We equip paper and film converting plants with handling aids. Their operators still lift rolls by hand from floor to machine, and injuries are rising. We need an overhead balancing manipulator with a roll-handling head that one person can steer.

1. Volume: 40 a year.
2. Load: 120 kg at the arm's end, head included. The head itself takes rolls of up to 70 kg.
3. Rolls: 300 mm wide, up to 500 mm across, on 76 mm cores. The outer surface must not be touched. Rolls stand upright on the floor and are delivered with the core level, at any height from 0.5 to 1.8 m.
4. Working area: full circle. Reach 2.7 m with the roll at waist height and 2.2 m at any height. At least 1.3 m of lift with the roll upright.
5. Mounting: roof steel about 3.9 m above the floor, not quite level, which we drill to your pattern for M16 bolts. The floor stays clear. Own mass 250 kg at most.
6. Supply: compressed air only, 6 to 7 bar, on a 12 mm hose at the roof. There is no electrical supply at these stations.
7. Handling: steady push at the handles 50 N at most; lifting speed at least 0.3 m/s. When parked, the arm's end resists a sideways push of 100 N.
8. Safety: lost air, a burst hose or a lost roll must not drop or throw anything. The grip holds at least twice the roll's weight (EN 13155). A roll can be released only on purpose, and only once it is set down.
9. Duty: 100,000 picks a year for ten years, indoors, in paper dust.
10. Care: daily checks, and the lowering of a stranded load, from the floor.

# The design

**What the brief loads**

1. **Load cases.** At full reach, 1.18 kN × 3.0 m gives 3.5 kN m at the roof. The arm's own weight adds about 1.1, so I design for 4.6 kN m. A level roll has its middle 429 mm from the tilt axis: 687 N × 0.429 m = 295 N m. About 25 N m of moving head comes on top.

**Reaching every station from one point in the roof**

2. **Rigid arm, not a rope balancer.** A rope can't hold those 295 N m; the head would hang askew. So there are two arm links with upright pivots, and a parallelogram for the lift.
   - Reach is 190 + 1,380 + 100 + 1,330 = 3,000 mm with the arm level.
   - The arm swings from -25 to +54 degrees: 1,380 × (sin 54 + sin 25) = 1,700 mm.
   - The elbow turns 154 degrees each way, the head 158.

3. **Hanging and slewing.** A 390 mm spacer sets the mounting plate at 3.46 m. Four levelling screws set it true, and eight spacers are faced to the gap so that the bolts clamp solid. A crossed roller slewing ring, 200 × 300 × 25, takes 16 kN m. Air enters through a rotary union, so slewing needs no stop.

4. **Column.** A 180 × 180 × 3 tube sees about 37 N/mm² (4.6 kN m over 123 cm³). Its corners stand right under the slewing ring, so each has two doublers. It splits at a flange, which lets the air chamber in from below.

**Floating a load on air**

5. **Rolling bellows, not a sealed cylinder.** The bellows' effective diameter of 150 mm gives 10.6 kN at 6 bar. Through a 240 mm tail on a 1,380 mm arm, that is 307 N at the head for each bar. The figure varies from 300 to 319 over the lift. Empty, at 3.03 bar, this costs up to 29 N of the 50 N allowed. Seals that dragged by 5 per cent of 5.4 kN would add 47 N.

6. **Pushrod.** It is 1,032 mm between pins, so it leans 3 degrees at most. A 30 × 4 tube buckles at 55 kN and carries 12.4 kN at 7 bar.

7. **Levelling link.** It keeps the elbow upright. Link and arm close to 103 mm apart at full lift, where about 2.0 kN m becomes 19 kN; the rod end is good for 68 kN. An adjuster with two different threads sets the elbow upright with the link in place.

8. **When something fails.** A blocking valve shuts the air in if supply or pilot is lost. That doesn't help if the roll is lost, because the trapped air then pushes up with 687 N too much. A self-contained hydraulic lock therefore shuts at 0.8 m/s of the head, either way.

**Elbow, forearm and head swivel**

9. **Elbow.** With a level roll pointing outward, the elbow carries about 1.85 kN m. Two spherical roller bearings 519 mm apart take 3.6 kN each, and they follow the bending of the spindle. The spindle (55 mm, bore 38) sees about 150 N/mm². With the forearm square to the arm, the elbow pin's needle bearings, 80.6 mm apart, take 23 kN of their 72.

10. **Forearm.** A 100 × 80 × 2 section runs out level and then drops to the head. Plates in both mitred knees and gussets at the post carry the loads past the thin faces. The head hangs in two taper roller bearings.

11. **Keeping still.** Light friction pucks steady all three upright axes. For parking, a 7 kN shoe at 163 mm holds 400 N m on the slew (friction 0.35), and a caliper holds 170 N m at the elbow. Both are spring-applied.

**Holding and turning the roll**

12. **From inside the core.** Suction pads would leak on wound end faces and let go without air. Instead, disc springs pull two 12 degree cones up under three toothed jaws, which open from 73 to 81.5 mm. In a core the springs give 2.48 kN. With about 7.5 degrees of friction angle the jaws press with 2.48 / tan 19.5° = 7.0 kN. At a friction of 0.3 that holds 2.1 kN, three times the roll. Air on an 80 mm piston (3.0 kN at 6 bar) releases against 2.62 kN.

13. **Tilt.** By hand, 320 N m at a 0.4 m lever would take 800 N. A quarter-turn vane actuator gives 490 N m at 6 bar, and its shaft carries the yoke at both ends.

14. **Controls.** All are air valves. Release needs two shrouded buttons, 324 mm clear of each other, and a signal that the bellows has been under 3.28 bar for a second. Tilt is hold-to-run, and so is lift with a roll held; the empty head floats and is moved by hand.

**Hoses**

- They run down the column's back in holders, then mostly inside the arm and forearm. The main lift line is 12 mm, the head's supply 8, and pilots are 6 or 4.
- A free loop hangs under the elbow, because the arm's end closes on the housing at full lift.
- Two lines cross the tilt axis over the yoke's hubs and slacken as it tilts.

**Making 40 a year**

- No part justifies a mould or casting pattern.
- Frame: S355 tube, sawn, with laser-cut plates, welded. Seats and pivot bores are finished after welding, so distortion doesn't reach the bearings.
- Head frame: S235 plate, laser-cut, some of it folded, and sawn tube for the console's arms.
- Chamber: drawn aluminium tube, honed. Pistons and mandrel: aluminium, turned.
- Jaws: 42CrMo4, hardened. Disc-spring guide and seat: case-hardened 16MnCr5.
- Piston guide and nose: turned acetal.
- Bought: bearings, bellows, lift lock, brake thruster and caliper, vane actuator, valves, springs, rod ends, foam profile.

**Assembly and service**

1. Hang the spacer. Fit plate, slewing ring and brakes to the column, lift it up, level it and bolt it.
2. Build bellows, piston and pushrod into the chamber.
3. Hang the lift lock in the shoulder, and pin on arm and link. Set the chamber on nuts on the four tie rods that stand on the shoulder, pin pushrod and lock to the arm's tail, then raise the shoulder to the column. Push the end cap in from below, then stick the foam round the column's lower edge.
4. Pin on the elbow housing. Lower in the forearm; fit bearing, nut, disc and caliper.
5. Fit the head spindle, frame, actuator and mandrel.
6. Run the hoses. Balance the machine empty, then test it loaded.

The filter and the hand valve that lowers a stranded load sit on the column's back, 1.7 and 1.9 m up.

**Check against the brief**

| Need | Verdict |
|---|---|
| 40 a year | Met; no dedicated moulds or patterns |
| 120 kg | To be tested: the limiter is set to 6 bar, which gives 1,800 N at the worst position, against 1,180 N plus about 580 N of arm; 5.6 bar would give only 1,680. A 6 bar supply must still bring 5.9 bar to the bellows while it lifts (1,760 / 300). If it can't, the full 120 kg is missed and the arm must be 100 mm shorter, which reach and lift allow: that takes 5.5 bar (5.9 × 1,280 / 1,380). Head and full roll, 108 kg, need about 1,640 N, or 5.5 bar |
| 70 kg rolls, tilted | Met: 490 N m against about 320 |
| 300 × 500 mm rolls | Met, but the nose clears the floor by only 2 mm when the flange meets the roll |
| Level core, 0.5 to 1.8 m | Met: 0.35 to 2.05 m |
| Reach | Met: 3.0 m with the arm level, 2.43 m at full lift |
| Upright lift, 1.3 m | Met: 1.47 m. The nose meets the floor before the lower buffer, so the full 1.7 m needs a level head |
| Roof mounting | Met for height, pattern and floor: the top plate is at 3,907 mm with eight holes for M16, and nothing stands on the floor. The roof's slope is still to be asked: the mounting plate's bolts have 13 mm of thread, less whatever levelling opens the gap, so a steeper roof needs longer ones |
| 250 kg | To be weighed: the pieces add up to 232 kg, the hoses apart |
| Air only | Met: a 12 mm push-in inlet at the roof, and nothing electrical; whether 6 bar will do for 120 kg is open, as above |
| 50 N push, 0.3 m/s | To be tested; valve set for 0.4 m/s |
| Parked, 100 N | Met on paper: 133 N at the slew, 128 N at the elbow. The head swivel has only its drag puck |
| No drop, no throw | To be tested; the lock should stop the head within 100 mm |
| Twice the roll's weight | To be tested; three times by calculation |
| Release only when set down | Missed for light rolls: under about 8 kg with the arm level, or 12 kg at full lift, a hanging roll keeps the bellows below 3.28 bar, as if it were set down (0.25 bar × 307 N, or 0.36 × 319). For heavier rolls, to be tested, except at the lower buffer: there any level roll counts as set down, a 500 mm one while still 100 mm up. A valve in the head that feels the roll's own weight must be added in series; how is to be worked out. The model below doesn't have this valve yet, and must not be released without it |
| A million picks | To be tested, in paper dust too: slewing ring and elbow bearings are sealed, but the jaws' slots and the brake faces are open, and how often they need cleaning must be worked out. The tightest welds see an estimated 80 N/mm². They hold the arm over people, so I allow 93 (126 / 1.35, EN 1993-1-9). At the tail plates' welded ends an arm tube of 3 mm would see 124; its 5 mm wall brings that to 80 (124 × 45 / 70 cm³) and adds 8 kg, which is 40 N at the head. At the roof spacer's welds 6 mm would see 100; its 8 mm wall brings that to about 80 (100 × 176 / 222 cm³) |
| Care from the floor | Met for daily checks and lowering: filter, gauges and hand valve are 1.7 to 1.9 m up |

Two more points stay open. Changing the bellows means letting the shoulder down on a fork truck; the arm pulls it to one side, so for this, and for raising it in step 3, it is bolted into a cradle that is fast to the forks, with the arm propped on it; the cradle is to come with each plant's first machine, but isn't in the model yet, and must be drawn and checked against tipping first. Head, forearm and elbow must be off by then: the chamber stands 1.1 m up into the column, and the shoulder has to come down as far. And the column ends 1.50 m above the floor, at head height, because the arm's tail swings inside it; foam 20 mm thick covers that lower edge, 10 mm clear of the tail. It is stuck to the column's steel sides, since glue doesn't hold on the polyethylene end cap, and is renewed whenever that cap comes out. Foam softens a knock but doesn't prevent it: the buyer must still tell us whether people walk there, and if so, the walkway has to be led round the column.

design.py (build123d, millimetres) builds the pieces and their assembly, and ends with product, the parts list, where each made piece names the folder of its shop programs. Its other words: bodies: what moves as one, the first standing still; joins: how the copies of a body hold; joints: a tree, each at 0 in the pose drawn; stops: copies that meet at the end of a range; loops: pins that close a linkage; followers: pushed along until they touch; springs: their two ends; cables: drawn only; order: each copy with the way it comes from, and how far; show: about six seconds of the product at work; stands: false if it is held, hung or bolted down; mounted: what a wall, door or bench holds; slings: cloth or cord fast to two bodies; bends: pressed aside as the other moves; carries: the load of its use; yearly: how many are made in a year; spec: the ratings, loads, sizes and flows of such a product; drives: what moves each axis; tools: tool points with their payload. Part 1 of 4:

FILE: design.py
import math
from functools import cache

from build123d import *


# ---------------------------------------------------------------- axes and pose
SLEW, LIFT, ELBOW, SWIVEL, MOUNT_TURN = -90, -15, -73, -77, -9
LIFT_LOW, LIFT_HIGH = -25, 54  # 1700 of travel at the head; at its lowest the console is 120 and the handles are 150 over the floor
TILT_SWING = 90
MOUNT_Z, JOINT_Z, SHOULDER_Z = 3460, 2150, 1760  # underside of the mounting plate, column joint, shoulder pin
SHOULDER_X, ARM_L, ELBOW_X, FORE_L = 190, 1380, 100, 1330  # together the reach
LINK_RISE = 150
LINK_BACK = 18  # the link's pins lie nearer the column, so that link and arm keep a finger's 25 apart at full lift
TAIL_L, TAIL_DROP = 240, 6  # the tail's pin lies under the arm's axis, which evens the lift
HEAD_DROP = 583  # elbow pin to the top of the head's disc

# ---------------------------------------------------------------- shop standards
CORNER = 2  # outer radius of a hollow section, in walls
SLIP = 0.2  # play of a part that is set in a cut hole
EDGE = 0.5
K6, G6, N7 = 0.015, 0.02, 0.02  # a bearing's inner ring: interference, or play where it slides; interference of its outer ring
PITCH = {4: 0.7, 5: 0.8, 6: 1, 8: 1.25, 10: 1.5, 12: 1.75, 16: 2}
CLEAR = {4: 4.5, 5: 5.5, 6: 6.6, 8: 9, 10: 11, 12: 13.5, 16: 17.5}
G18, G14, G38, G12 = (9.73, 0.907), (13.16, 1.337), (16.66, 1.337), (20.96, 1.814)  # ISO 228 pipe threads
GROMMET_HOLE, GROMMET_WALL, GROMMET_LIP = 30, 3, 2
PANEL_HOLE, PANEL_THREAD = 22.5, (22, 1.5)


def circle_of(count, diameter, first=0):
    return [(diameter / 2 * math.cos(a), diameter / 2 * math.sin(a)) for a in (math.radians(first + 360 * k / count) for k in range(count))]


def corners(x, y):
    return [(x, y), (-x, y), (-x, -y), (x, -y)]


def sin(degrees):
    return math.sin(math.radians(degrees))


def cos(degrees):
    return math.cos(math.radians(degrees))


def tan(degrees):
    return math.tan(math.radians(degrees))


# ---------------------------------------------------------------- ceiling mount
MOUNT_W, MOUNT_T = 350, 15
LEVEL_GAP, JACKS, LEVEL_TUBE = 12, circle_of(4, 216), (32, 18)  # levelling only opens the gap
MOUNT_BOLTS = corners(106, 44) + corners(44, 106)  # close beside the spacer's walls, and over the slewing ring
MOUNT_WINDOW, MOUNT_BAR = 190, 44
SPACER, SPACER_L = (160, 160, 8), 390  # a loaded quarter slew is a range of 80 N/mm2 at the corners of its welds; a wall of 6 would see 100, and 93 are allowed
SPACER_W, SPACER_T, SPACER_CORNER, SPACER_HOLE = 250, 15, 60, (134, 134, 20)  # its two plates
SPACER_Z = MOUNT_T + LEVEL_GAP + SPACER_T
INLET_Z, INLET_D, INLET_L, INLET_HAND_HOLE = 130, 27, 34, 90  # G1/2 inlet

# ---------------------------------------------------------------- A1, heights from the mounting plate
SLEW_RING, SLEW_RING_T = (200, 300, 25), 21  # slewing ring: bore, outside, height over both rings, and that of each; 4.6 of its 16 kN m are used
SLEW_PITCH, SLEW_ROLLER, SLEW_GAP = 255, 8, 1
INNER_CIRCLE, INNER_SINK = 220, (14, 9)  # the screws of both rings go in from below
INNER_SCREWS, OUTER_SCREWS = circle_of(16, INNER_CIRCLE, 11.25), circle_of(24, 284, 7.5)
SLEW_SEAT, SLEW_PLAY = 1.5, 0.1  # each ring lies on a milled seat, round a pilot
PLATE_SEAT, CROWN_SEAT = (SLEW_PITCH + 3, SLEW_RING[0] - SLEW_PLAY), (SLEW_RING[1] + 2, SLEW_PITCH + SLEW_GAP - SLEW_PLAY)
SLEW_Z, BULKHEAD_HEX, BULKHEAD_L = SLEW_SEAT - SLEW_RING[2], 14, 24

# ---------------------------------------------------------------- column and shoulder
COLUMN = (180, 180, 3)
HALF = COLUMN[0] / 2
CROWN_D, CROWN_T, CROWN_Z = SLEW_RING[1], 15, SLEW_Z + SLEW_SEAT
CROWN_WINDOW, CROWN_EAR, CROWN_SHELF, KEY_HOLE, KEY_HOLE_AT = 164, 55, (186, 126, 16), 16, (0, -INNER_CIRCLE / 2)
CROWN_DOUBLER, CROWN_DOUBLER_FULL, CROWN_DOUBLER_R = (20, 50, 5), 10, 5  # a pair at each corner of the tube
JOINT_W, JOINT_T, DECK_T, JOINT_SCREWS = 236, 12, 12, corners(104, 55) + corners(55, 104)
DOWELS, DOWEL_D, DOWEL_L, DECK_HOLE, DECK_SLOT = circle_of(2, 208), 8, 20, (112, 152, 30), (156, 33)
COLUMN_Z = JOINT_Z + JOINT_T
COLUMN_L = MOUNT_Z + CROWN_Z - CROWN_T - COLUMN_Z
BOX_Z = 1526
BOX_L = JOINT_Z - DECK_T - BOX_Z
NOTCH_W, NOTCH_H, NOTCH_R, ACCESS_D = 164, 360, 10, 40  # a finger's 25 beside and over the tail
GUARD_T, GUARD_LEG = 20, 40  # foam round the column's lower end, which hangs at head height
HATCH_Z, HATCH_HOLE, HATCH_D, HATCH_T, HATCH_COVER_T, HATCH_SCREWS = 3210, 92, 130, 5, 2, circle_of(4, 110, 45)  # to the bellows' valves and the union's hose
CHEEK_T, CHEEK_R, CHEEK_ROOT, CHEEK_SPREAD = 6, 40, 36, 70
DOUBLER_W, DOUBLER_R = 24, 80  # each cheek runs up the wall to the deck: a loaded swing of the forearm is a range of 70 N/mm2 there

# ---------------------------------------------------------------- drag brakes, alike on A1, A3 and A4, and the parking brake of A1
HOLDER_L, HOLDER_W, HOLDER_H, HOLDER_R, HOLDER_BORE, HOLDER_THREAD, BRAKE_GAP = 40, 25, 50, 3, 14.2, 24, 3
HOLDER_X = (HOLDER_L - HOLDER_W) / 2  # the block's middle, from the bore
PUCK_D, PUCK_L = 14, 16
BRAKE_DISC, BRAKE_DISCS, STACK_L = (14, 7.2, 0.5), 28, 18  # DIN 2093 B: 25.2 long when free, 250 N as set, 220 N after 1 of wear
STOP_D, STOP_HEAD, STOP_H = 25, 18, 12  # a sleeve on the head of an ISO 4762 M12 meets the holder
SLEW_BRAKE_R, SLEW_BRAKE_TURN, TRACK, TRACK_DEEP = 165, 45, (352, 302), 1  # puck and shoe run on a track that is milled in the mounting plate
SHOE, SHOE_ANGLE, SHOE_T, LINING_T = (348, 304), 22, 15, 5  # 7 kN are 2.6 N/mm2 on the lining, and hold 400 N m at a friction of 0.35
SHOE_R, SHOE_Z, SHOE_SCREW, SHOE_SCREW_ANGLE, SHOE_HOLE = sum(SHOE) / 4, TRACK_DEEP - LINING_T - SHOE_T, (10, 25), 17, 10.5
SHOE_SCREWS = [(-SHOE_R * cos(SHOE_SCREW_ANGLE), side * SHOE_R * sin(SHOE_SCREW_ANGLE)) for side in (-1, 1)]
THRUSTER_AT, THRUSTER_D, THRUSTER_L, THRUSTER_NECK, THRUSTER_THREAD = (-160, 0), 112, 70, 16, (20, 1.5, 13)

# ---------------------------------------------------------------- A2 drive in the column
CHAMBER_D, CHAMBER_BORE, CHAMBER_L = 166, 160, 610.5
CHAMBER_Z = 2551  # high up, for a long pushrod: the lift is even within 3.5 per cent
PEEP_Z, PEEP_D = 2750, 20  # under the bellows' lowest point: a brush greases the guide here, and a borescope sees the lobe
FOOT_W, FOOT_T, FOOT_RECESS = 172, 12, 2
TIE_RODS, TIE_L, LID_T, LID_EAR, LID_HOLE, LID_SCREWS = corners(64, 64), 1050, 12, 12, 100, circle_of(4, 124)
PLUG_NECK, PLUG_NECK_L, PLUG_L, PLUG_RECESS = 146, 30, 40, 22
PLUG_GROOVES, PLUG_GROOVE, BAND_Z = (11, 18), (144, 3), 8
FEED_PORT, RELIEF_PORT = (0, -28), (0, 28)
PISTON_D, PISTON_L, PISTON_CROWN, PISTON_ROUND = 140, 246, 24, 6
RETAINER_D, RETAINER_T, RETAINER_BOSS, RETAINER_GAP, RETAINER_SCREWS = 134, 10, 100, 1.7, circle_of(4, 70, 45)
SKIRT_D, SKIRT_BORE, SKIRT_L, SKIRT_RIM, SKIRT_RIM_T, WRIST_Z = 146, 130, 60, 156, 6, 32
GUIDE_D, GUIDE_L, GUIDE_SLIT, SKIRT_LIP, SKIRT_LIP_T = 159.8, 56.5, 4, 147.4, 3
SLEEVE_T, BAND_T, BAND_W, LOBE_LOWEST = 2, 3, 16, 79
BUFFER_D, BUFFER_BORE, BUFFER_T, BUFFER_SLIT = 140, 104, 10, 8
PUSHROD_L, PUSHROD_D, PUSHROD_BORE = 1032, 30, 22  # between the pins
ROD_END_D = 25  # bore in the ball (H7)
ROD_END_TH = 24  # thread
ROD_END_PITCH = 2  # thread pitch
ROD_END_B = 31  # ball width
ROD_END_C = 22  # eye width
ROD_END_HEAD = 60  # eye diameter
ROD_END_BALL = 42.86  # ball diameter
ROD_END_H = 94  # ball's centre to the end of the stud
ROD_END_TL = 57  # thread length
EYE_OUT, EYE_TAP, EYE_NUT = 58, 42, (36, 12)
WRIST_SPACER = (32, 26, 46)

# ---------------------------------------------------------------- A2 overspeed lock, beside the pushrod
LOCK_Y, LOCK_Z, LOCK_EYE_D, LOCK_EYE_W, LOCK_PLAY = 38, 2340, 44, 20, 0.5
LOCK_D, LOCK_BORE, LOCK_NECK, LOCK_L, LOCK_ENDS, LOCK_ROD_D, LOCK_ROD_L, LOCK_SHANK = 38, 32, 30, 410, 25, 18, 425, 62
LOCK_LUG_T, LOCK_LUG_R, LOCK_LUG_FEET, LOCK_LUG_WINDOW = 6, 30, (60, 77), (21, 26)
LOCK_GAP = LOCK_EYE_W / 2 + LOCK_PLAY

# ---------------------------------------------------------------- lifting arm and levelling link
ARM, ARM_SHORT, ARM_CAP_T, ARM_HOSE_Z = (100, 120, 5), 33, 3, -38  # a pick is a range of 80 N/mm2 at the tail plates' ends; a wall of 3 would see 124, and 93 are allowed
ARM_HOSE_X = ARM_L - 130  # the hoses leave by the underside, since the arm's end closes on the elbow housing at full lift; the hole in that cap is for threading them
TAIL_T, TAIL_R, FORK_T, FORK_R = 6, 30, 5, 36
TAIL_HALF, FORK_HALF, LAP_L, LAP_R = ARM[1] / 2, 52, 200, 25  # the tail plates are as deep as the tube, and welded to its corners; each lap ends round, near the arm's axis
HUB_D, LONG_HUB, SHORT_HUB = 50, 175, 115
NEEDLE_BORE, HUB_BORE, NEEDLE_L = 30.03, 40, 30  # NK 30/30: 72 kN static, against 23 at the elbow with the forearm square
NEEDLE_IN, THRUST_T, HUB_SLEEVE = 2.2, 3, (39, 35)  # the thrust washers sit in the hubs' mouths
PIN_SIZE, PIN_D, PIN_HOLE = 30, 29.994, 30.02  # h6 in G7
PIN_THREAD, PIN_DRILL, KEEPER_D, KEEPER_T = 19, 24, 44, 4
CHEEK_BOSS_D, CHEEK_BOSS_L = 44, 14
BOSS_D, BOSS_L, BOSS_Y = 40, 51, 16
LOCK_BOSS_L, EYE_SPACER_L = BOSS_Y + BOSS_L - LOCK_Y - LOCK_GAP, LOCK_Y - LOCK_GAP - BOSS_Y  # the lock's eye lies between them
EYE_PIN_D, EYE_PIN_END, CLIP_GROOVE, CLIP_T, CLIP_Y, LOCK_CLIP_Y = 24.96, 3.7, 23.9, 1.2, 67.8, 16.8  # DIN 471
LINK, LINK_START, LINK_CAP_T, SOCKET_D, SOCKET_L = (60, 30, 2.5), 19, 6, 34, 60
LINK_PORT, PORT_D, PORT_T = 1110, 18, 5
ADJUSTER_L, ADJUSTER_STUD, ADJUSTER_OUT, ADJUSTER_THREAD, TOMMY_D, TOMMY_Z = 72, 50, 20, (24, 1.5), 8, 9
ADJUSTER_X = ARM_L - EYE_OUT - ADJUSTER_L
LINK_END = ADJUSTER_X - ADJUSTER_OUT - SOCKET_L - LINK_CAP_T

# ---------------------------------------------------------------- A3, heights from the elbow pin
ELBOW_TUBE, ELBOW_LOW, ELBOW_HIGH = (120, 120, 2.5), -95, 455
ELBOW_BEARING, ELBOW_RACE, ELBOW_RIB = (55, 100, 31), 90, 65  # 22211, sealed: its spherical race takes 30 minutes of tilt, and the spindle bends by 16
ELBOW_BLOCK_T, ELBOW_SEAT, ELBOW_SHOULDER = 35, ELBOW_BEARING[2], 90
LUG_R, LUG_SPREAD, LUG_TOP = 34, 55, ELBOW_HIGH - 10  # each cheek runs up beside the tube's corner as a doubler, on to the upper block
ELBOW_NUT, ELBOW_RESERVE, ELBOW_RELIEF = (55, 2, 75, 11), 3, (52, 4)  # KM 11; thread and relief let it follow a housing that is 6 short
ELBOW_BORE, ELBOW_WAIST, ELBOW_WAIST_TOP, ELBOW_END_D = 38, 49, 100, 50
ELBOW_PILOT, ELBOW_COLLAR, ELBOW_FILLET, ELBOW_PROUD = 64, 74, 1.2, 10
DRUM_Z, DRUM_D, DRUM_T, DRUM_HUB, DRUM_L, DRUM_SCREW = -113, 160, 10, 78, 32, 22
COLLAR_SCREW_L, COLLAR_HOLE = 20, 10.2
CALIPER, CALIPER_X, CALIPER_Z, CALIPER_GAP = (60, 116, 50), 72, -146, 2  # the parking brake, 170 N m
CALIPER_LUG, CALIPER_FLANGE, CALIPER_SCREWS, CALIPER_PORT = (90, 24, 12), 10, [(-30, 0), (30, 0)], (90, 30)
CALIPER_LUG_Z = ELBOW_LOW + ELBOW_BLOCK_T / 2
BUMPER, BUMPER_R, LOBE_W, LOBE_L = (56, 20, 30), 98, 30, 102  # the sleeve takes the 15 J of a loaded swing at about 6 kN
EAR_ROOT, EAR_R, EAR_T = 70, 20, 20
ELBOW_SWING = round(180 - math.degrees(math.asin((LOBE_W + BUMPER[0]) / 2 / BUMPER_R)), 1)

# ---------------------------------------------------------------- forearm
POST, POST_FOOT_Z, POST_FOOT_T, POST_TOP, POST_HOLE, CAP_T = (90, 90, 5), 467, 20, 672, 40, 3
POST_FOOT_W = 104  # a land of 7 for the post's fillet of 5
FORE, FORE_Z, KNEE_X, KNEE_ANGLE, DROP_X = (100, 80, 2), 565, 850, 45, 1165
KNEE_Z = FORE_Z - (DROP_X - KNEE_X) * tan(KNEE_ANGLE)
KNEE_T, KNEE_LAND, KNEE_WINDOW = 4, 4, (64, 36)  # a plate in each mitre, with a land for the welds and a slot for the hoses
GUSSET_L, GUSSET_H, GUSSET_FULL, GUSSET_TIP, GUSSET_T = 130, 116, 20, 30, 5  # flush with the post's sides: a pick is a range of 80 N/mm2 at the beam's root
POST_R = CORNER * POST[2]
GUSSET_X = round(POST[0] / 2 - POST_R + math.sqrt(POST_R**2 - (POST_R - GUSSET_T) ** 2), 1)  # where the post's round corner meets the beam's side
STUB_Z = 115  # over the head's disc
DROP_END = STUB_Z - FORE[0] / 2 - HEAD_DROP
BEAM_HOSE_X, DROP_HOSE_X, STUB_HOSE_X = 120, 1152, 1258
STUB_X = DROP_X + FORE[0] / 2

# ---------------------------------------------------------------- A4, heights from the top of the head's disc
SWIVEL_TUBE, SWIVEL_LOW, SWIVEL_HIGH, NIPPLE_Y, NIPPLE_Z = (80, 80, 3), 20, 186, 26, 47
SWIVEL_BEARING = (40, 68, 19, 14.5, 22)  # 32008
SWIVEL_BLOCK_T, SWIVEL_SEAT, SWIVEL_SHOULDER, SWIVEL_NUT = 20, 15, 60, (40, 1.5, 58, 9)  # KM 8
SHIELD_T = 0.3
SWIVEL_CONE = SWIVEL_BEARING[2] - SWIVEL_SEAT + SHIELD_T  # cone and shield stand out of the block
SWIVEL_BORE, SWIVEL_COLLAR, SWIVEL_TOP = 28, 48, 202
COVER_H, COVER_POCKET, COVER_SCREWS = 22, 70, corners(32, 32)
COVER_DEEP = COVER_H - GROMMET_WALL
DISC_D, DISC_T = 200, 12
TOOL_PILOT, TOOL_PILOT_L, TOOL_SCREWS = 63, 5, circle_of(6, 100)  # tool flange: 63 H7, six M10 on 100
SWIVEL_BRAKE_R = SWIVEL_TUBE[0] / 2 + HOLDER_L - HOLDER_W / 2
SWIVEL_SWING = round(180 - math.degrees(math.asin((HOLDER_W + STOP_D) / 2 / SWIVEL_BRAKE_R)), 1)

# ---------------------------------------------------------------- head frame and console
HEAD_PLATE, FRAME_T, SIDE_T, FAN_Y, TILT_Z = (160, 214), 8, 6, 90, -243
SHIM_W, SHIM_T = 96, 2  # between the actuator and each side plate
FRAME_TOP, FRAME_Y = -DISC_T - FRAME_T, FAN_Y + SHIM_T
FRAME_OUT = FRAME_Y + SIDE_T
SIDE_OUTLINE = [(75, FRAME_TOP), (-75, FRAME_TOP), (-70, -166), (-156, -216), (-128, -266), (-58, -300), (58, -300)]
SIDE_SLOT, SIDE_WINDOW, SIDE_WINDOW_Z, SIDE_HOSES = 42, (84, 86), -88, (40, 34)
REACH_TUBE, REACH_X, REACH_Z, REACH_Y, REACH_L, REACH_SLOPE = (50, 40, 2), -112, -224, 160, 325, 30
DESK_L, DESK_H, DESK_W, DESK_T, DESK_BEND, DESK_END_T = 110, 70, 432, 2, 2, 4
TRAY_T, TRAY_H, TRAY_SCREW_Y, TRAY_SCREW_Z, CLINCH_HOLE = 2, 18, 120, -25, 5.4
BUTTON_X, THUMB_X, HANDLE_X, PANEL_PITCH = 80, 42, 85, 50
PANEL_Y = [PANEL_PITCH * (k - 3.5) for k in range(8)]  # release, balance, grip, stop, park, tilt down, tilt up, release; the shrouded releases are 324 clear (ISO 13851)
MANIFOLD, MANIFOLD_SCREWS, MANIFOLD_Z, PORT_PITCH = (46, 220, 48), (-75, 75), 7, 14
PORT_Y = (-100, *PANEL_Y[2:-2], 100)
TILT_HOSE_Y, TILT_HOSE_HOLE = 119, 16
HANDLE_D, HANDLE_L = 22, 112
RING_D, RING_WALL, RING_R, RING_LEG, RING_SCREW = 18, 2.5, 143, 80, 36
RING_X, RING_Z = 22, -149
STANDOFF = (16, 7, RING_R - RING_D / 2 - FRAME_OUT)

# ---------------------------------------------------------------- A5
FAN_R, FAN_ANGLE, FAN_BOSS, FAN_HALF, FAN_RIM, FAN_RIM_HALF = 188, 50, 62, 60, 17, 11
FAN_SCREWS, FAN_SHAFT, FAN_SQUARE = corners(34, 34), 36, 25
FAN_PORTS, FAN_PORT_AT, FAN_STOP_AT = (-27, 27), 62, 22  # along the front wall, from its upper corner
YOKE_HUB_D, YOKE_HUB_SHOULDER, YOKE_HUB_Y, YOKE_HUB_L = 48, 52, 100, 55
YOKE_W, YOKE_T, YOKE_Y, YOKE_KNEE, YOKE_ANGLE, YOKE_BEND, YOKE_L = 90, 8, 138, 78, 30, 10, 265
P_CLIP_AT, P_CLIP_LOOP, P_CLIP_T = 62, (11, 4.5), 2

# ---------------------------------------------------------------- mandrel, heights from the underside of its block
BLOCK, BLOCK_CORNER = (120, 126, 68), 20
YOKE_JOG = YOKE_Y - YOKE_T - BLOCK[1] / 2
YOKE_SCREWS, YOKE_THREAD, YOKE_DRILL = [(x, z) for x in (-26, 26) for z in (15, 41)], 19, 23
GRIP_BORE, GRIP_DEEP, GRIP_STROKE = 80, 57, 20
MANDREL_SCREWS, MANDREL_SINK = corners(40, 28), (14, 10)
SENSOR_AT, SENSOR_THREAD, SENSOR_REACH, SENSOR_STROKE = (0, 30), (12, 1), 2.5, 3.5
GRIP_PISTON_T, GRIP_HUB, GRIP_HUB_L, GRIP_GROOVE, GRIP_DISH = 10, 24, 36, (74.8, 4), (50, 1)
GRIP_Z = GRIP_DEEP - GRIP_STROKE - GRIP_PISTON_T
# The stack gives 2.48 kN in a core, 2.07 at the end of the stroke, and 2.62 let go, against 3.0 of air at 6 bar. Cones and slots have molybdenum grease:
# the jaws press with 7 kN, which at a friction of 0.3 holds three times the roll (EN 13155 asks twice), and over twice when dry.
GRIP_DISC, GRIP_DISCS, GRIP_STACK_L = (56, 28.5, 1.5), 32, 64  # DIN 2093 C: 110 long when free
SPRING_GUIDE, GUIDE_FILLET, SPRING_SEAT, SEAT_T = (28, 24.2, 85), 0.6, (57.2, 29), 3  # the discs touch only these, at 58 HRC
STACK_Z = GRIP_Z - SEAT_T - GRIP_STACK_L
MANDREL_D, MANDREL_L, MANDREL_FLANGE, MANDREL_FLANGE_T, MANDREL_NECK, MANDREL_NECK_L = 56, 232, 114, 14, 64, 47
SPRING_BORE, STEM_HOLE, CONE_BORE, CONE_ROOM = 57.5, 30, 36, -48
STEM_D, CONE_D, CONE_ANGLE, CONE_LAND, STEM_THREAD = 16, 35.8, 12, 3, 22
SPANNER_HOLES, SPANNER_D, SPANNER_DEEP = circle_of(2, 20), 5, 8  # for a pin spanner
JAW_W, JAW_TOP, JAW_L, JAW_R, JAW_TURNS = 16, -50, 160, 36.5, (60, 180, 300)  # 73 to 81.5 over the teeth, for cores of 76; cores of 70 take jaws 3 lower
JAW_FACE_R, JAW_LEAD, JAW_TOE = 38, 22, 25.5  # curved to the core; the toe's corners lie inside the shank
JAW_BACK, PAD_R, PAD_L, PAD_TOPS, JAW_FILLET = 18.5, 10, 12, (-68, -176), 3.5
TOOTH_PITCH, TOOTH_R, TOOTH_LAND, TEETH, TOOTH_FIRST = 8, 6, 0.6, 11, -88
GARTER, GARTER_GROOVE, GARTER_SEAT = (50, 3), (49, 4), 24
SLOT_PLAY, SLOT_RELIEF = 0.1, 5  # corner reliefs
NOSE_D, NOSE_L, NOSE_LEAD, NOSE_THREAD = 52, 80, 8, (40, 1.5, 12)

# ---------------------------------------------------------------- valves on the back of the column: across, height
SERVICE_AT, REGULATOR_AT, LOAD_VALVE_AT, VALVE_SCREW, VALVE_T, HOSE_OFF = (0, 1720), (34, 3160), (-9, 1900), 24, 50, 40
CLIP_HEIGHTS, FEED_X, PILOT_X, RUN_X, PARK_X, SENSE_X, SIGNAL_X = (2400, 2800), 48, 28, 17, 11, -28, 11
STRIP, STRIP_T, STRIP_TAPS = (70, 30), 6, [(-VALVE_SCREW, 0), (0, 0), (VALVE_SCREW, 0)]
COLUMN_GROMMETS, BOX_GROMMET = [(-FEED_X, 3310), (22.5, 3300), (SENSE_X, 3260)], (PILOT_X, 2080)

UP = (Align.CENTER, Align.CENTER, Align.MIN)
DOWN = (Align.CENTER, Align.CENTER, Align.MAX)


# ================================================================ sketches and features that many pieces share
def aim(point, way):
    return Plane(point, z_dir=way).location


def hollow(w, h, wall):
    with BuildSketch() as section:
        RectangleRounded(w, h, CORNER * wall)
        RectangleRounded(w - 2 * wall, h - 2 * wall, (CORNER - 1) * wall, mode=Mode.SUBTRACT)
    return section.sketch


def half_section(*points, edge=EDGE):
    """A turned piece's section from (diameter, z) or (diameter, z, chamfer), up the outside and down the bore. Square outer corners are chamfered."""
    ring, outline = [Vector(p[0] / 2, p[1]) for p in points], []
    for k, here in enumerate(ring):
        come, go = (here - ring[k - 1]).normalized(), (ring[(k + 1) % len(ring)] - here).normalized()
        size = points[k][2] if len(points[k]) > 2 else edge * (here.X > 0 and come.cross(go).Z > 0.99)
        outline += [here - come * size, here + go * size] if size else [here]
    with BuildSketch(Plane.XZ) as section:
        Polygon(*outline, align=None)
    return section.sketch


def tangent(point, centre, radius, side):
    """Where a line from the point touches the circle."""
    away = Vector(point) - Vector(centre)
    return Vector(centre) + away.normalized().rotate(Axis.Z, side * math.degrees(math.acos(radius / away.length))) * radius


@cache
def blind_thread(d, thread, drilled, pitch=None):
    with BuildPart() as hole:
        Cylinder(d / 2, thread, align=DOWN)
        Cylinder((d - (pitch or PITCH[d])) / 2, drilled, align=DOWN)
    return hole.part


def drilled_hole(d, deep):
    with BuildPart() as hole:
        revolve(half_section((0, -deep), (d, d / 2 * tan(31) - deep), (d, 0), (0, 0), edge=0), Axis.Z)
    return hole.part


def sawn(section, length, start=0, end=0, holes=()):
    """A hollow section along z, its ends mitred about y, with holes (place, diameter) through one wall."""
    w, h, wall = section
    with BuildPart() as tube:
        with BuildSketch(Plane.XZ):
            Polygon(*[(x, x * tan(start)) for x in (-w / 2, w / 2)], *[(x, length + x * tan(end)) for x in (w / 2, -w / 2)], align=None)
        extrude(amount=h, both=True)
        extrude(hollow(w, h, wall), amount=length + w, both=True, mode=Mode.INTERSECT)
        for place, d in holes:
            with Locations(place):
                Cylinder(d / 2, 4 * wall, mode=Mode.SUBTRACT)
    return tube.part


def plain_ring(outside, bore, length):
    with BuildPart() as ring:
        with BuildSketch():
            Circle(outside / 2)
            Circle(bore / 2, mode=Mode.SUBTRACT)
        extrude(amount=length)
    return ring.part


def plate(w, h, radius, thick, *patterns):
    """A rounded plate with patterns (diameter, places) of through holes."""
    with BuildPart() as part:
        with BuildSketch():
            RectangleRounded(w, h, radius)
            for d, places in patterns:
                with Locations(*places):
                    Circle(d / 2, mode=Mode.SUBTRACT)
        extrude(amount=thick)
    return part.part


CENTRE = [(0, 0)]


# ================================================================ ceiling mount
def make_roof_plate():
    with BuildPart() as roof:
        with BuildSketch() as outline:
            Rectangle(SPACER_W, SPACER_W)
            chamfer(outline.vertices(), SPACER_CORNER)
            RectangleRounded(*SPACER_HOLE, mode=Mode.SUBTRACT)
        extrude(amount=SPACER_T)
        with Locations(*MOUNT_BOLTS):
            Hole(CLEAR[16] / 2)
    return roof.part


SPACER_HOLES = [(aim((0, SPACER[1] / 2, INLET_Z), (0, 1, 0)), INLET_D + SLIP), (aim((-SPACER[0] / 2, 0, INLET_Z), (-1, 0, 0)), INLET_HAND_HOLE)]


def make_spacer_tube():
    return sawn(SPACER, SPACER_L, holes=SPACER_HOLES)


def make_spacer_foot():
    """As the roof plate, and tapped for the levelling screws."""
    with BuildPart() as foot:
        add(make_roof_plate())
        with Locations(*JACKS):
            Hole(12 / 2)
    return foot.part


def make_mounting_plate():
    with BuildPart() as mount:
        add(plate(MOUNT_W, MOUNT_W, 10, MOUNT_T, (PANEL_HOLE, CENTRE), (8, INNER_SCREWS), (16, MOUNT_BOLTS)))
        with BuildSketch() as windows:
            Circle(MOUNT_WINDOW / 2)
            Rectangle(MOUNT_W, MOUNT_BAR, mode=Mode.SUBTRACT)
            fillet(windows.vertices(), 8)
        extrude(amount=MOUNT_T, mode=Mode.SUBTRACT)
        add(plain_ring(*PLATE_SEAT, SLEW_SEAT), mode=Mode.SUBTRACT)
        add(plain_ring(*TRACK, TRACK_DEEP), mode=Mode.SUBTRACT)
    return mount.part


def make_levelling_spacer():
    """Faced to the gap that the levelling screws have set, so that the mount bolts clamp solid."""
    return plain_ring(*LEVEL_TUBE, LEVEL_GAP)


# ================================================================ column and shoulder
def on_back(across, height):
    return aim((-HALF, -across, height), (-1, 0, 0))


def valve_screws(at):
    return [(at[0] + side * VALVE_SCREW, at[1]) for side in (-1, 1)]


def on_side(x, height, side=-1):
    return aim((x, side * HALF, height), (0, side, 0))


COLUMN_HOLES = [(on_back(x, z - COLUMN_Z), GROMMET_HOLE) for x, z in COLUMN_GROMMETS] + [(on_side(0, z - COLUMN_Z), d) for z, d in ((HATCH_Z, HATCH_HOLE), (PEEP_Z, ACCESS_D))]


def make_column_tube():
    return sawn(COLUMN, COLUMN_L, holes=COLUMN_HOLES)


def make_hatch_ring():
    with BuildPart() as ring:
        add(plain_ring(HATCH_D, HATCH_HOLE, HATCH_T))
        with Locations(*HATCH_SCREWS):
            Hole(4 / 2)
    return ring.part


def make_hatch_cover():
    with BuildPart() as cover:
        Cylinder(HATCH_D / 2, HATCH_COVER_T, align=UP)
        with Locations(*HATCH_SCREWS):
            Hole(CLEAR[4] / 2)
    return cover.part


def make_tapping_strip():
    return plate(*STRIP, 4, STRIP_T, (5, STRIP_TAPS))


def make_column_crown():
    """The shelf at its back carries the parking brake, and the fork takes the drag brake's holder. Slewing brings the key hole under each screw of the inner ring."""
    fork, (long, wide, corner) = Rot(0, 0, SLEW_BRAKE_TURN), CROWN_SHELF
    with BuildPart() as crown:
        with BuildSketch():
            Circle(CROWN_D / 2)
            RectangleRounded(long, wide, corner, align=(Align.MAX, Align.CENTER))
            with Locations(fork):
                Rectangle(SLEW_BRAKE_R + HOLDER_X + HOLDER_L / 2, CROWN_EAR, align=(Align.MAX, Align.CENTER))
            RectangleRounded(CROWN_WINDOW, CROWN_WINDOW, 10, mode=Mode.SUBTRACT)
            with Locations(fork * Pos(-SLEW_BRAKE_R - HOLDER_X, 0)):
                Rectangle(HOLDER_L + 2 * SLIP, HOLDER_W + 2 * SLIP, mode=Mode.SUBTRACT)
        extrude(amount=CROWN_T)
        for d, places in ((CLEAR[8], OUTER_SCREWS), (KEY_HOLE, [KEY_HOLE_AT]), (SHOE_HOLE, SHOE_SCREWS), (THRUSTER_THREAD[0], [THRUSTER_AT])):
            with Locations(*places):
                Hole(d / 2)
        with Locations((0, 0, CROWN_T - SLEW_SEAT)):
            add(plain_ring(*CROWN_SEAT, SLEW_SEAT), mode=Mode.SUBTRACT)
    return crown.part


def make_crown_doubler():
    """The tube's corners stand right under the slewing ring and take most of its load; the doubler spreads it into the wall."""
    (wide, long, thick), edge, r = CROWN_DOUBLER, HALF - CORNER * COLUMN[2], CROWN_DOUBLER_R
    knee, tip = (edge - wide, -CROWN_DOUBLER_FULL), (edge - r, r - long)
    with BuildPart() as doubler:
        with BuildSketch():
            with BuildLine():
                a, b = (edge, r - long), tangent(knee, tip, r, 1)
                Polyline(a, (edge, 0), (edge - wide, 0), knee, b)
                ThreePointArc(b, (edge - r, -long), a)
            make_face()
        extrude(amount=thick, dir=(0, 0, 1))
    return doubler.part


def shoe_outline():
    """An arc about the slew's axis."""
    outside, inside = SHOE
    with BuildSketch() as outline:
        Circle(outside / 2)
        Circle(inside / 2, mode=Mode.SUBTRACT)
        Polygon((0, 0), (-outside, outside * tan(SHOE_ANGLE)), (-outside, -outside * tan(SHOE_ANGLE)), align=None, mode=Mode.INTERSECT)
        fillet(outline.vertices(), 3)
    return outline.sketch


def make_brake_shoe():
    """It slides on two shoulder screws; with these out, it comes away sideways."""
    with BuildPart() as shoe:
        extrude(shoe_outline(), amount=SHOE_T)
        with Locations(*SHOE_SCREWS):
            Hole(8 / 2)
    return shoe.part


def make_brake_lining():
    with BuildPart() as lining:
        extrude(shoe_outline(), amount=LINING_T)
    return lining.part


DOWEL_SLIP, DOWEL_PRESS = DOWEL_D + 0.1, DOWEL_D - 0.02


def make_column_flange():
    inside = COLUMN[0] - 2 * COLUMN[2]
    with BuildPart() as flange:
        with BuildSketch():
            RectangleRounded(JOINT_W, JOINT_W, 20)
            RectangleRounded(inside, inside, COLUMN[2], mode=Mode.SUBTRACT)
        extrude(amount=JOINT_T)
        with Locations(*JOINT_SCREWS):
            Hole(CLEAR[10] / 2)
        with Locations(*DOWELS):
            Hole(DOWEL_SLIP / 2)
    return flange.part


def make_shoulder_deck():
    """Pushrod and lock swing in its hole; the slot lets the pushrod's eye through."""
    with BuildPart() as deck:
        add(plate(JOINT_W, JOINT_W, 20, DECK_T, (10, JOINT_SCREWS), (8, TIE_RODS), (DOWEL_PRESS, DOWELS)))
        with BuildSketch():
            RectangleRounded(*DECK_HOLE)
            SlotOverall(*DECK_SLOT)
        extrude(amount=DECK_T, mode=Mode.SUBTRACT)
    return deck.part


def make_lock_lug():
    """Drawn about the lock's pin, it straddles the hole in the deck."""
    deck, (inner, outer), (half, below) = JOINT_Z - LOCK_Z, LOCK_LUG_FEET, LOCK_LUG_WINDOW
    with BuildPart() as lug:
        with BuildSketch() as outline:
            with BuildLine():
                a, b = (tangent((side * outer, deck), (0, 0), LOCK_LUG_R, side) for side in (1, -1))
                Polyline(b, (-outer, deck), (-inner, deck), (-half, -below), (half, -below), (inner, deck), (outer, deck), a)
                ThreePointArc(a, (0, LOCK_LUG_R), b)
            make_face()
            fillet([v for v in outline.vertices() if abs(v.Y + below) < 0.01], 4)
        extrude(amount=LOCK_LUG_T, dir=(0, 0, 1))
        Hole(ROD_END_D / 2)
    return lug.part


def tail_pin(lift):
    return SHOULDER_X - TAIL_L * cos(lift) + TAIL_DROP * sin(lift), SHOULDER_Z - TAIL_L * sin(lift) - TAIL_DROP * cos(lift)


def wrist_height(lift):
    x, z = tail_pin(lift)
    return z + math.sqrt(PUSHROD_L**2 - x**2)


def lock_length(lift):
    return math.dist(tail_pin(lift), (0, LOCK_Z))


ACCESS_X, ACCESS_Z = map(round, tail_pin(LIFT))
BOX_HOLES = [(on_side(ACCESS_X, ACCESS_Z - BOX_Z, side), ACCESS_D) for side in (-1, 1)] + [(on_back(BOX_GROMMET[0], BOX_GROMMET[1] - BOX_Z), GROMMET_HOLE)]


def make_shoulder_tube():
    with BuildPart() as tube:
        add(sawn(COLUMN, BOX_L, holes=BOX_HOLES))
        with BuildSketch(Plane.YZ):  # the arm's tail swings through this notch
            RectangleRounded(NOTCH_W, 2 * NOTCH_H, NOTCH_R)
        extrude(amount=HALF, mode=Mode.SUBTRACT)
    return tube.part


def cheek_outline(root, spread, radius, upper_boss):
    """Two pin eyes, one over the other, on a root edge at x = root."""
    side, low, high, upper = math.copysign(1, -root), (root, -spread), (root, LINK_RISE + spread), Vector(-LINK_BACK, LINK_RISE)
    rim = upper.normalized().rotate(Axis.Z, -side * 90) * radius
    with BuildSketch() as outline:
        with BuildLine():
            a, b = tangent(low, (0, 0), radius, side), tangent(high, upper, radius, -side)
            Polyline(b, high, low, a)
            RadiusArc(a, rim, -side * radius)
            Line(rim, upper + rim)
            RadiusArc(upper + rim, b, -side * radius)
        make_face()
        Circle((CHEEK_BOSS_D + SLIP) / 2, mode=Mode.SUBTRACT)
        with Locations(upper):
            Circle((upper_boss + SLIP) / 2, mode=Mode.SUBTRACT)
    return outline.sketch


def cheek_plate(root, spread, radius, upper_boss, front, top):
    """Its upper edge sweeps into a doubler, which runs up the end of the wall's flat at x = front."""
    with BuildPart() as cheek:
        with BuildSketch() as outline:
            add(cheek_outline(root, spread, radius, upper_boss))
            Polygon((root, LINK_RISE + spread), (front, LINK_RISE), (front, top), (front + math.copysign(DOUBLER_W, root), top), align=None)
            fillet([v for v in outline.vertices() if abs(v.X - front) < 0.01 and v.Y < top - 1], DOUBLER_R)
        extrude(amount=CHEEK_T, dir=(0, 0, 1))
    return cheek.part


def make_shoulder_cheek():
    front = HALF - CORNER * COLUMN[2] - SHOULDER_X
    return cheek_plate(CHEEK_ROOT - SHOULDER_X, CHEEK_SPREAD, CHEEK_R, CHEEK_BOSS_D, front, JOINT_Z - DECK_T - SHOULDER_Z)


def make_cheek_boss():
    """Each pair is welded on a gauge, so that a pivot's end play doesn't hang on the width of a raw tube."""
    with BuildPart() as boss:
        revolve(half_section((PIN_HOLE, 0), (CHEEK_BOSS_D, 0, 1), (CHEEK_BOSS_D, CHEEK_BOSS_L), (PIN_HOLE, CHEEK_BOSS_L)), Axis.Z)
    return boss.part


def make_brake_holder():
    with BuildPart() as holder:
        with BuildSketch(), Locations((HOLDER_X, 0)):
            RectangleRounded(HOLDER_L, HOLDER_W, HOLDER_R)
        extrude(amount=HOLDER_H)
        Hole(HOLDER_BORE / 2)
        with Locations((0, 0, HOLDER_H)):
            Hole(16 / 2, HOLDER_THREAD)
    return holder.part


def make_brake_puck():
    with BuildPart() as puck:
        revolve(half_section((0, 0), (PUCK_D, 0), (PUCK_D, PUCK_L), (0, PUCK_L)), Axis.Z)
    return puck.part


# ================================================================ lift drive
PISTON_Z = wrist_height(LIFT) - WRIST_Z
LID_Z = CHAMBER_Z + CHAMBER_L
PLUG_Z = LID_Z - PLUG_L
FOOT_Z, FOOT_SEAT = CHAMBER_Z + FOOT_RECESS - FOOT_T, CHAMBER_D + 0.4


PEEP = aim((0, -CHAMBER_D / 2, PEEP_Z - CHAMBER_Z), (0, -1, 0))


def make_chamber():
    with BuildPart() as chamber:
        add(plain_ring(CHAMBER_D, CHAMBER_BORE, CHAMBER_L))
        with Locations(PEEP):
            Hole(PEEP_D / 2, CHAMBER_D - CHAMBER_BORE)
    return chamber.part


def make_chamber_foot():
    """Stands on the tie rods' lower nuts, centres the chamber, and leans on the column against the pushrod's side force."""
    with BuildPart() as foot:
        add(plate(FOOT_W, FOOT_W, 10, FOOT_T, (BUFFER_BORE, CENTRE), (CLEAR[8], TIE_RODS)))
        with Locations((0, 0, FOOT_T)):
            Hole(FOOT_SEAT / 2, FOOT_RECESS)
    return foot.part


def make_chamber_lid():
    with BuildPart() as lid:
        with BuildSketch() as outline:
            Circle(CHAMBER_D / 2)
            with Locations(Rot(0, 0, 45), Rot(0, 0, -45)):
                SlotCenterToCenter(2 * math.hypot(*TIE_RODS[0]), 2 * LID_EAR)
            fillet([v for v in outline.vertices() if abs(math.hypot(v.X, v.Y) - CHAMBER_D / 2) < 0.01 and min(abs(v.X), abs(v.Y)) > 1], 6)
            Circle(LID_HOLE / 2, mode=Mode.SUBTRACT)
        extrude(amount=LID_T)
        with Locations(*TIE_RODS):
            Hole(CLEAR[8] / 2)
        with Locations(*LID_SCREWS):
            Hole(CLEAR[6] / 2)
    return lid.part


LID_THREAD, LID_DRILL = 15, 19


def make_bellows_plug():
    """The crimp ring beds the bellows' cuff into its grooves."""
    floor, wide = PLUG_GROOVE
    grooves = [p for z in PLUG_GROOVES for p in ((PLUG_NECK, z, 0), (floor, z), (floor, z + wide), (PLUG_NECK, z + wide, 0))]
    with BuildPart() as plug:
        revolve(half_section((0, PLUG_RECESS), (LID_HOLE, PLUG_RECESS), (LID_HOLE, 0), (PLUG_NECK, 0, 2), *grooves, (PLUG_NECK, PLUG_NECK_L), (GUIDE_D, PLUG_NECK_L), (GUIDE_D, PLUG_L), (0, PLUG_L)), Axis.Z)
        for port, thread in ((FEED_PORT, G38), (RELIEF_PORT, G14)):
            with Locations(port):
                Hole(thread[0] / 2)
        with Locations(*[(x, y, PLUG_L) for x, y in LID_SCREWS]):
            add(blind_thread(6, LID_THREAD, LID_DRILL), mode=Mode.SUBTRACT)
    return plug.part


def make_lift_piston():
    """The bellows rolls on its wall."""
    rim, under, seat = SKIRT_L + SKIRT_RIM_T, PISTON_L - PISTON_CROWN, SKIRT_D - 0.05
    with BuildPart() as piston:
        revolve(half_section((0, under), (SKIRT_BORE, under), (SKIRT_BORE, 0), (SKIRT_LIP, 0, 1.5), (SKIRT_LIP, SKIRT_LIP_T, 0), (seat, SKIRT_LIP_T), (seat, SKIRT_L), (SKIRT_RIM, SKIRT_L),
                             (SKIRT_RIM, rim), (PISTON_D, rim), (PISTON_D, PISTON_L, 0), (0, PISTON_L)), Axis.Z)
        fillet(piston.edges().group_by(Axis.Z)[-1], PISTON_ROUND)
        with Locations(aim((0, 0, WRIST_Z), (0, 1, 0))):
            Hole(ROD_END_D / 2)
        with Locations(*[(x, y, PISTON_L) for x, y in RETAINER_SCREWS]):
            add(blind_thread(6, LID_THREAD, LID_DRILL), mode=Mode.SUBTRACT)
    return piston.part


def make_bellows_retainer():
    """Clamps the bellows' hem on the piston; its boss limits the squeeze."""
    with BuildPart() as retainer:
        revolve(half_section((0, 0), (RETAINER_BOSS, 0), (RETAINER_BOSS, RETAINER_GAP), (RETAINER_D, RETAINER_GAP), (RETAINER_D, RETAINER_T), (0, RETAINER_T)), Axis.Z)
        with Locations(*RETAINER_SCREWS):
            Hole(CLEAR[6] / 2)
    return retainer.part


def make_piston_guide():
    """Slit, it springs over the piston's lip and has room to grow when warm. It runs in silicone grease, and shuts the wrist pin in."""
    with BuildPart() as guide:
        revolve(half_section((SKIRT_D, 0, 0), (GUIDE_D, 0), (GUIDE_D, GUIDE_L), (SKIRT_D, GUIDE_L), edge=1), Axis.Z)
        Box(GUIDE_D, GUIDE_SLIT, GUIDE_L, align=(Align.MIN, Align.CENTER, Align.MIN), mode=Mode.SUBTRACT)
    return guide.part


def make_wrist_spacer():
    return plain_ring(*WRIST_SPACER)


def make_lift_buffer():
    """The slit lets air to the whole piston while it lies on the buffer."""
    with BuildPart() as buffer:
        add(plain_ring(BUFFER_D, BUFFER_BORE, BUFFER_T))
        Box(BUFFER_D, BUFFER_SLIT, BUFFER_T, align=(Align.MIN, Align.CENTER, Align.MIN), mode=Mode.SUBTRACT)
    return buffer.part


def make_pushrod():
    length = PUSHROD_L - 2 * EYE_OUT
    with BuildPart() as rod:
        add(plain_ring(PUSHROD_D, PUSHROD_BORE, length))
        with Locations((0, 0, 0), (0, 0, length)):
            Hole(ROD_END_TH / 2, EYE_TAP)
    return rod.part


def grooved_pin(a):
    """Its circlips lie that far from its middle."""
    b, end = a + CLIP_T + 0.1, a + EYE_PIN_END
    with BuildPart() as pin:
        revolve(half_section((0, -end), (EYE_PIN_D, -end, EDGE), (EYE_PIN_D, -b), (CLIP_GROOVE, -b), (CLIP_GROOVE, -a), (EYE_PIN_D, -a),
                             (EYE_PIN_D, a), (CLIP_GROOVE, a), (CLIP_GROOVE, b), (EYE_PIN_D, b), (EYE_PIN_D, end, EDGE), (0, end), edge=0), Axis.Z)
    return pin.part


def make_eye_pin():
    return grooved_pin(CLIP_Y)


def make_lock_pin():
    return grooved_pin(LOCK_CLIP_Y)


def make_eye_spacer():
    return plain_ring(*WRIST_SPACER[:2], EYE_SPACER_L)


def make_lock_boss():
    with BuildPart() as boss:
        revolve(half_section((ROD_END_D, 0), (BOSS_D, 0), (BOSS_D, LOCK_BOSS_L), (ROD_END_D, LOCK_BOSS_L)), Axis.Z)
    return boss.part


def make_pin_boss():
    with BuildPart() as boss:
        revolve(half_section((ROD_END_D, 0), (BOSS_D - 8, 0, 0), (BOSS_D, 8), (BOSS_D, BOSS_L), (ROD_END_D, BOSS_L)), Axis.Z)
    return boss.part


# ================================================================ lifting arm and levelling link
ARM_HOLES = [(aim((0, -ARM[1] / 2, ARM_HOSE_X - ARM_SHORT), (0, -1, 0)), GROMMET_HOLE)]


def make_arm_tube():
    return sawn(ARM, ARM_L - 2 * ARM_SHORT, holes=ARM_HOLES)


def make_arm_cap():
    return plate(ARM[0] - ARM[2], ARM[1] - ARM[2], 5, ARM_CAP_T, (GROMMET_HOLE, [(0, ARM_HOSE_Z)]))


def arm_plate(nose, nose_r, half, full_from, thick, holes):
    """A round nose, a stretch of full height and a tapered, round-ended lap for the arm's side."""
    full_to = full_from + 70
    with BuildPart() as part:
        with BuildSketch():
            with BuildLine():
                a, b = (tangent((full_from, side * half), nose, nose_r, side) for side in (1, -1))
                c, d = (tangent((full_to, side * half), (LAP_L - LAP_R, 0), LAP_R, -side) for side in (1, -1))
                Polyline(a, (full_from, half), (full_to, half), c)
                ThreePointArc(c, (LAP_L, 0), d)
                Polyline(d, (full_to, -half), (full_from, -half), b)
                ThreePointArc(b, (nose[0] - nose_r, nose[1]), a)
            make_face()
            for place, d in holes:
                with Locations(place):
                    Circle((d + SLIP) / 2, mode=Mode.SUBTRACT)
        extrude(amount=thick, dir=(0, 0, 1))
    return part.part


def make_tail_plate():
    eye = (-TAIL_L, -TAIL_DROP)
    return arm_plate(eye, TAIL_R, TAIL_HALF, -20, TAIL_T, [(eye, BOSS_D), ((0, 0), HUB_D)])


def make_fork_plate():
    return arm_plate((0, 0), FORK_R, FORK_HALF, 45, FORK_T, [((0, 0), HUB_D)])


HUB_SEAT = HUB_BORE - N7


def hub(length):
    with BuildPart() as part:
        revolve(half_section((HUB_SEAT, -length / 2), (HUB_D, -length / 2), (HUB_D, length / 2), (HUB_SEAT, length / 2)), Axis.Z)
    return part.part


def make_shoulder_hub():
    return hub(LONG_HUB)


def make_elbow_hub():
    return hub(SHORT_HUB)


def sleeve_length(hub_length):
    return hub_length - 2 * (NEEDLE_IN + NEEDLE_L + SLIP)

def make_shoulder_sleeve():
    return plain_ring(*HUB_SLEEVE, sleeve_length(LONG_HUB))


def make_elbow_sleeve():
    return plain_ring(*HUB_SLEEVE, sleeve_length(SHORT_HUB))


SHOULDER_SPAN, ELBOW_SPAN = (length + 2 * (THRUST_T - NEEDLE_IN + SLIP + CHEEK_BOSS_L) for length in (LONG_HUB, SHORT_HUB))  # over the cheeks' bosses


def pivot_pin(length):
    with BuildPart() as pin:
        revolve(half_section((0, -length / 2), (PIN_D, -length / 2), (PIN_D, length / 2), (0, length / 2)), Axis.Z)
        with Locations(*[aim((0, 0, side * length / 2), (0, 0, side)) for side in (-1, 1)]):
            add(blind_thread(8, PIN_THREAD, PIN_DRILL), mode=Mode.SUBTRACT)
    return pin.part


def make_shoulder_pin():
    return pivot_pin(SHOULDER_SPAN)


def make_elbow_pin():
    return pivot_pin(ELBOW_SPAN)


def make_keeper():
    return plain_ring(KEEPER_D, CLEAR[8], KEEPER_T)


LINK_HOLES = [(aim((-LINK[0] / 2, 0, LINK_PORT - LINK_START), (-1, 0, 0)), 4)]


def make_link_tube():
    """Welded tight at both ends, it is the air reservoir that steadies the balance pressure."""
    with BuildPart() as tube:
        add(sawn(LINK, LINK_END - LINK_START, holes=LINK_HOLES))
        with Locations(aim((0, 0, -LINK_START), (1, 0, 0))):
            Cylinder(HUB_D / 2, LINK[0], mode=Mode.SUBTRACT)
    return tube.part


def make_link_cap():
    return plate(LINK[0], SOCKET_D, CORNER * LINK[2], LINK_CAP_T)


def make_link_port():
    return plain_ring(PORT_D, 5, PORT_T)


SOCKET_DRILL = 48


def make_link_socket():
    with BuildPart() as socket:
        revolve(half_section((0, 0), (SOCKET_D, 0), (SOCKET_D, SOCKET_L), (0, SOCKET_L)), Axis.Z)
        with Locations((0, 0, SOCKET_L)):
            add(blind_thread(ADJUSTER_THREAD[0], EYE_TAP, SOCKET_DRILL, ADJUSTER_THREAD[1]), mode=Mode.SUBTRACT)
    return socket.part


def make_link_adjuster():
    """Its two threads differ by 0.5 a turn: a tommy bar sets the elbow upright with the link in place."""
    d = ADJUSTER_THREAD[0]
    with BuildPart() as adjuster:
        revolve(half_section((0, -ADJUSTER_STUD), (d, -ADJUSTER_STUD, 1), (d, -3, 0), (d - 2.4, -3), (d - 2.4, 0), (SOCKET_D, 0), (SOCKET_D, ADJUSTER_L), (0, ADJUSTER_L)), Axis.Z)
        with Locations((0, 0, ADJUSTER_L)):
            add(blind_thread(ROD_END_TH, EYE_TAP, SOCKET_DRILL, ROD_END_PITCH), mode=Mode.SUBTRACT)
        with Locations(aim((0, 0, TOMMY_Z), (1, 0, 0))):
            Hole(TOMMY_D / 2)
    return adjuster.part


# ================================================================ elbow
def make_elbow_tube():
    return sawn(ELBOW_TUBE, ELBOW_HIGH - ELBOW_LOW - 2 * ELBOW_BLOCK_T)


def bearing_block(section, thick, seat_d, seat, shoulder):
    with BuildPart() as block:
        with BuildSketch():
            RectangleRounded(section[0], section[1], CORNER * section[2])
        extrude(amount=thick)
        with Locations((0, 0, thick)):
            CounterBoreHole(shoulder / 2, (seat_d - N7) / 2, seat)
        chamfer(block.faces().sort_by(Axis.Z)[-1].inner_wires()[0].edges(), EDGE)
    return block.part


def make_elbow_block():
    return bearing_block(ELBOW_TUBE, ELBOW_BLOCK_T, ELBOW_BEARING[1], ELBOW_SEAT, ELBOW_SHOULDER)


def make_elbow_cheek():
    front = ELBOW_X - ELBOW_TUBE[0] / 2 + CORNER * ELBOW_TUBE[2]
    return cheek_plate(front + DOUBLER_W, LUG_SPREAD, LUG_R, BOSS_D, front, LUG_TOP)


def make_stop_ear():
    root = ELBOW_TUBE[0] / 2 - BUMPER_R
    with BuildPart() as ear:
        with BuildSketch():
            with BuildLine():
                a, b = (tangent((root, side * EAR_ROOT / 2), (0, 0), EAR_R, -side) for side in (1, -1))
                Polyline(a, (root, EAR_ROOT / 2), (root, -EAR_ROOT / 2), b)
                ThreePointArc(b, (EAR_R, 0), a)
            make_face()
        extrude(amount=EAR_T, dir=(0, 0, 1))
        Hole(16 / 2)
    return ear.part


def make_caliper_lug():
    return plate(*CALIPER_LUG[:2], 5, CALIPER_LUG[2], (10, CALIPER_SCREWS))


ELBOW_TIGHT, ELBOW_SLIDING = ELBOW_BEARING[0] + K6, ELBOW_BEARING[0] - G6
ELBOW_WAIST_ENDS = (ELBOW_LOW + ELBOW_BEARING[2] + 4, ELBOW_HIGH - ELBOW_BEARING[2] - 4)


def make_elbow_spindle():
    """The upper bearing carries the weight; the lower one slides, and the nut sets the end play."""
    thread, (relief, wide), (low, high) = ELBOW_NUT[0], ELBOW_RELIEF, ELBOW_WAIST_ENDS
    end, groove, top = DRUM_Z - DRUM_L, ELBOW_LOW + ELBOW_RESERVE, POST_FOOT_Z + POST_FOOT_T + ELBOW_PROUD
    with BuildPart() as spindle:
        revolve(half_section((ELBOW_BORE, end, 1.5), (ELBOW_END_D, end, 1), (ELBOW_END_D, DRUM_Z), (thread, DRUM_Z, 1.5), (thread, groove, 0), (relief, groove), (relief, groove + wide),
                             (ELBOW_SLIDING, groove + wide, 0), (ELBOW_SLIDING, low), (ELBOW_WAIST, low + 10), (ELBOW_WAIST, ELBOW_WAIST_TOP), (thread - 1, high - 4), (ELBOW_TIGHT, high),
                             (ELBOW_TIGHT, ELBOW_HIGH), (ELBOW_PILOT, ELBOW_HIGH, 0), (ELBOW_COLLAR, ELBOW_HIGH + 3), (ELBOW_COLLAR, POST_FOOT_Z), (ELBOW_PILOT, POST_FOOT_Z), (ELBOW_PILOT, top, 1),
                             (ELBOW_BORE, top, 1.5)), Axis.Z)
        fillet(spindle.edges().filter_by(GeomType.CIRCLE).filter_by_position(Axis.Z, ELBOW_HIGH - 0.1, ELBOW_HIGH + 0.1).sort_by(SortBy.RADIUS)[0], ELBOW_FILLET)
        with Locations(*[aim((0, 0, DRUM_Z - DRUM_SCREW), way) for way in ((1, 0, 0), (0, 1, 0))]):
            Hole(COLLAR_HOLE / 2)
    return spindle.part


def make_elbow_disc():
    """Brake disc and retaining collar."""
    bore = ELBOW_END_D + 0.1
    with BuildPart() as disc:
        revolve(half_section((bore, -DRUM_L), (DRUM_HUB, -DRUM_L), (DRUM_HUB, -DRUM_T), (DRUM_D, -DRUM_T), (DRUM_D, 0), (bore, 0)), Axis.Z)
        with Locations(*[aim((0, 0, -DRUM_SCREW), way) for way in ((1, 0, 0), (0, 1, 0))]):
            Hole(10 / 2)
    return disc.part


# ================================================================ forearm
POST_Z = POST_FOOT_Z + POST_FOOT_T
POST_L = POST_TOP - CAP_T - POST_Z
POST_HOLES = [(aim((POST[0] / 2, 0, FORE_Z - POST_Z), (1, 0, 0)), POST_HOLE)]
UPPER_MITRE, LOWER_MITRE = KNEE_ANGLE / 2, (90 - KNEE_ANGLE) / 2
KNEE_SHORT = KNEE_T / 2 / cos(UPPER_MITRE)  # each tube ends on the knee's plate
BEAM_L, SLOPE_L = KNEE_X - POST[0] / 2 - KNEE_SHORT, (DROP_X - KNEE_X) / cos(KNEE_ANGLE) - 2 * KNEE_SHORT
DROP_L, STUB_L = KNEE_Z - DROP_END - KNEE_SHORT, FORE_L - SWIVEL_TUBE[0] / 2 - STUB_X
BEAM_HOLES = [(aim((-FORE[0] / 2, 0, BEAM_HOSE_X - POST[0] / 2), (-1, 0, 0)), GROMMET_HOLE)]
STUB_HOLES = [(aim((side * FORE[0] / 2, 0, STUB_HOSE_X - STUB_X), (side, 0, 0)), GROMMET_HOLE) for side in (-1, 1)]
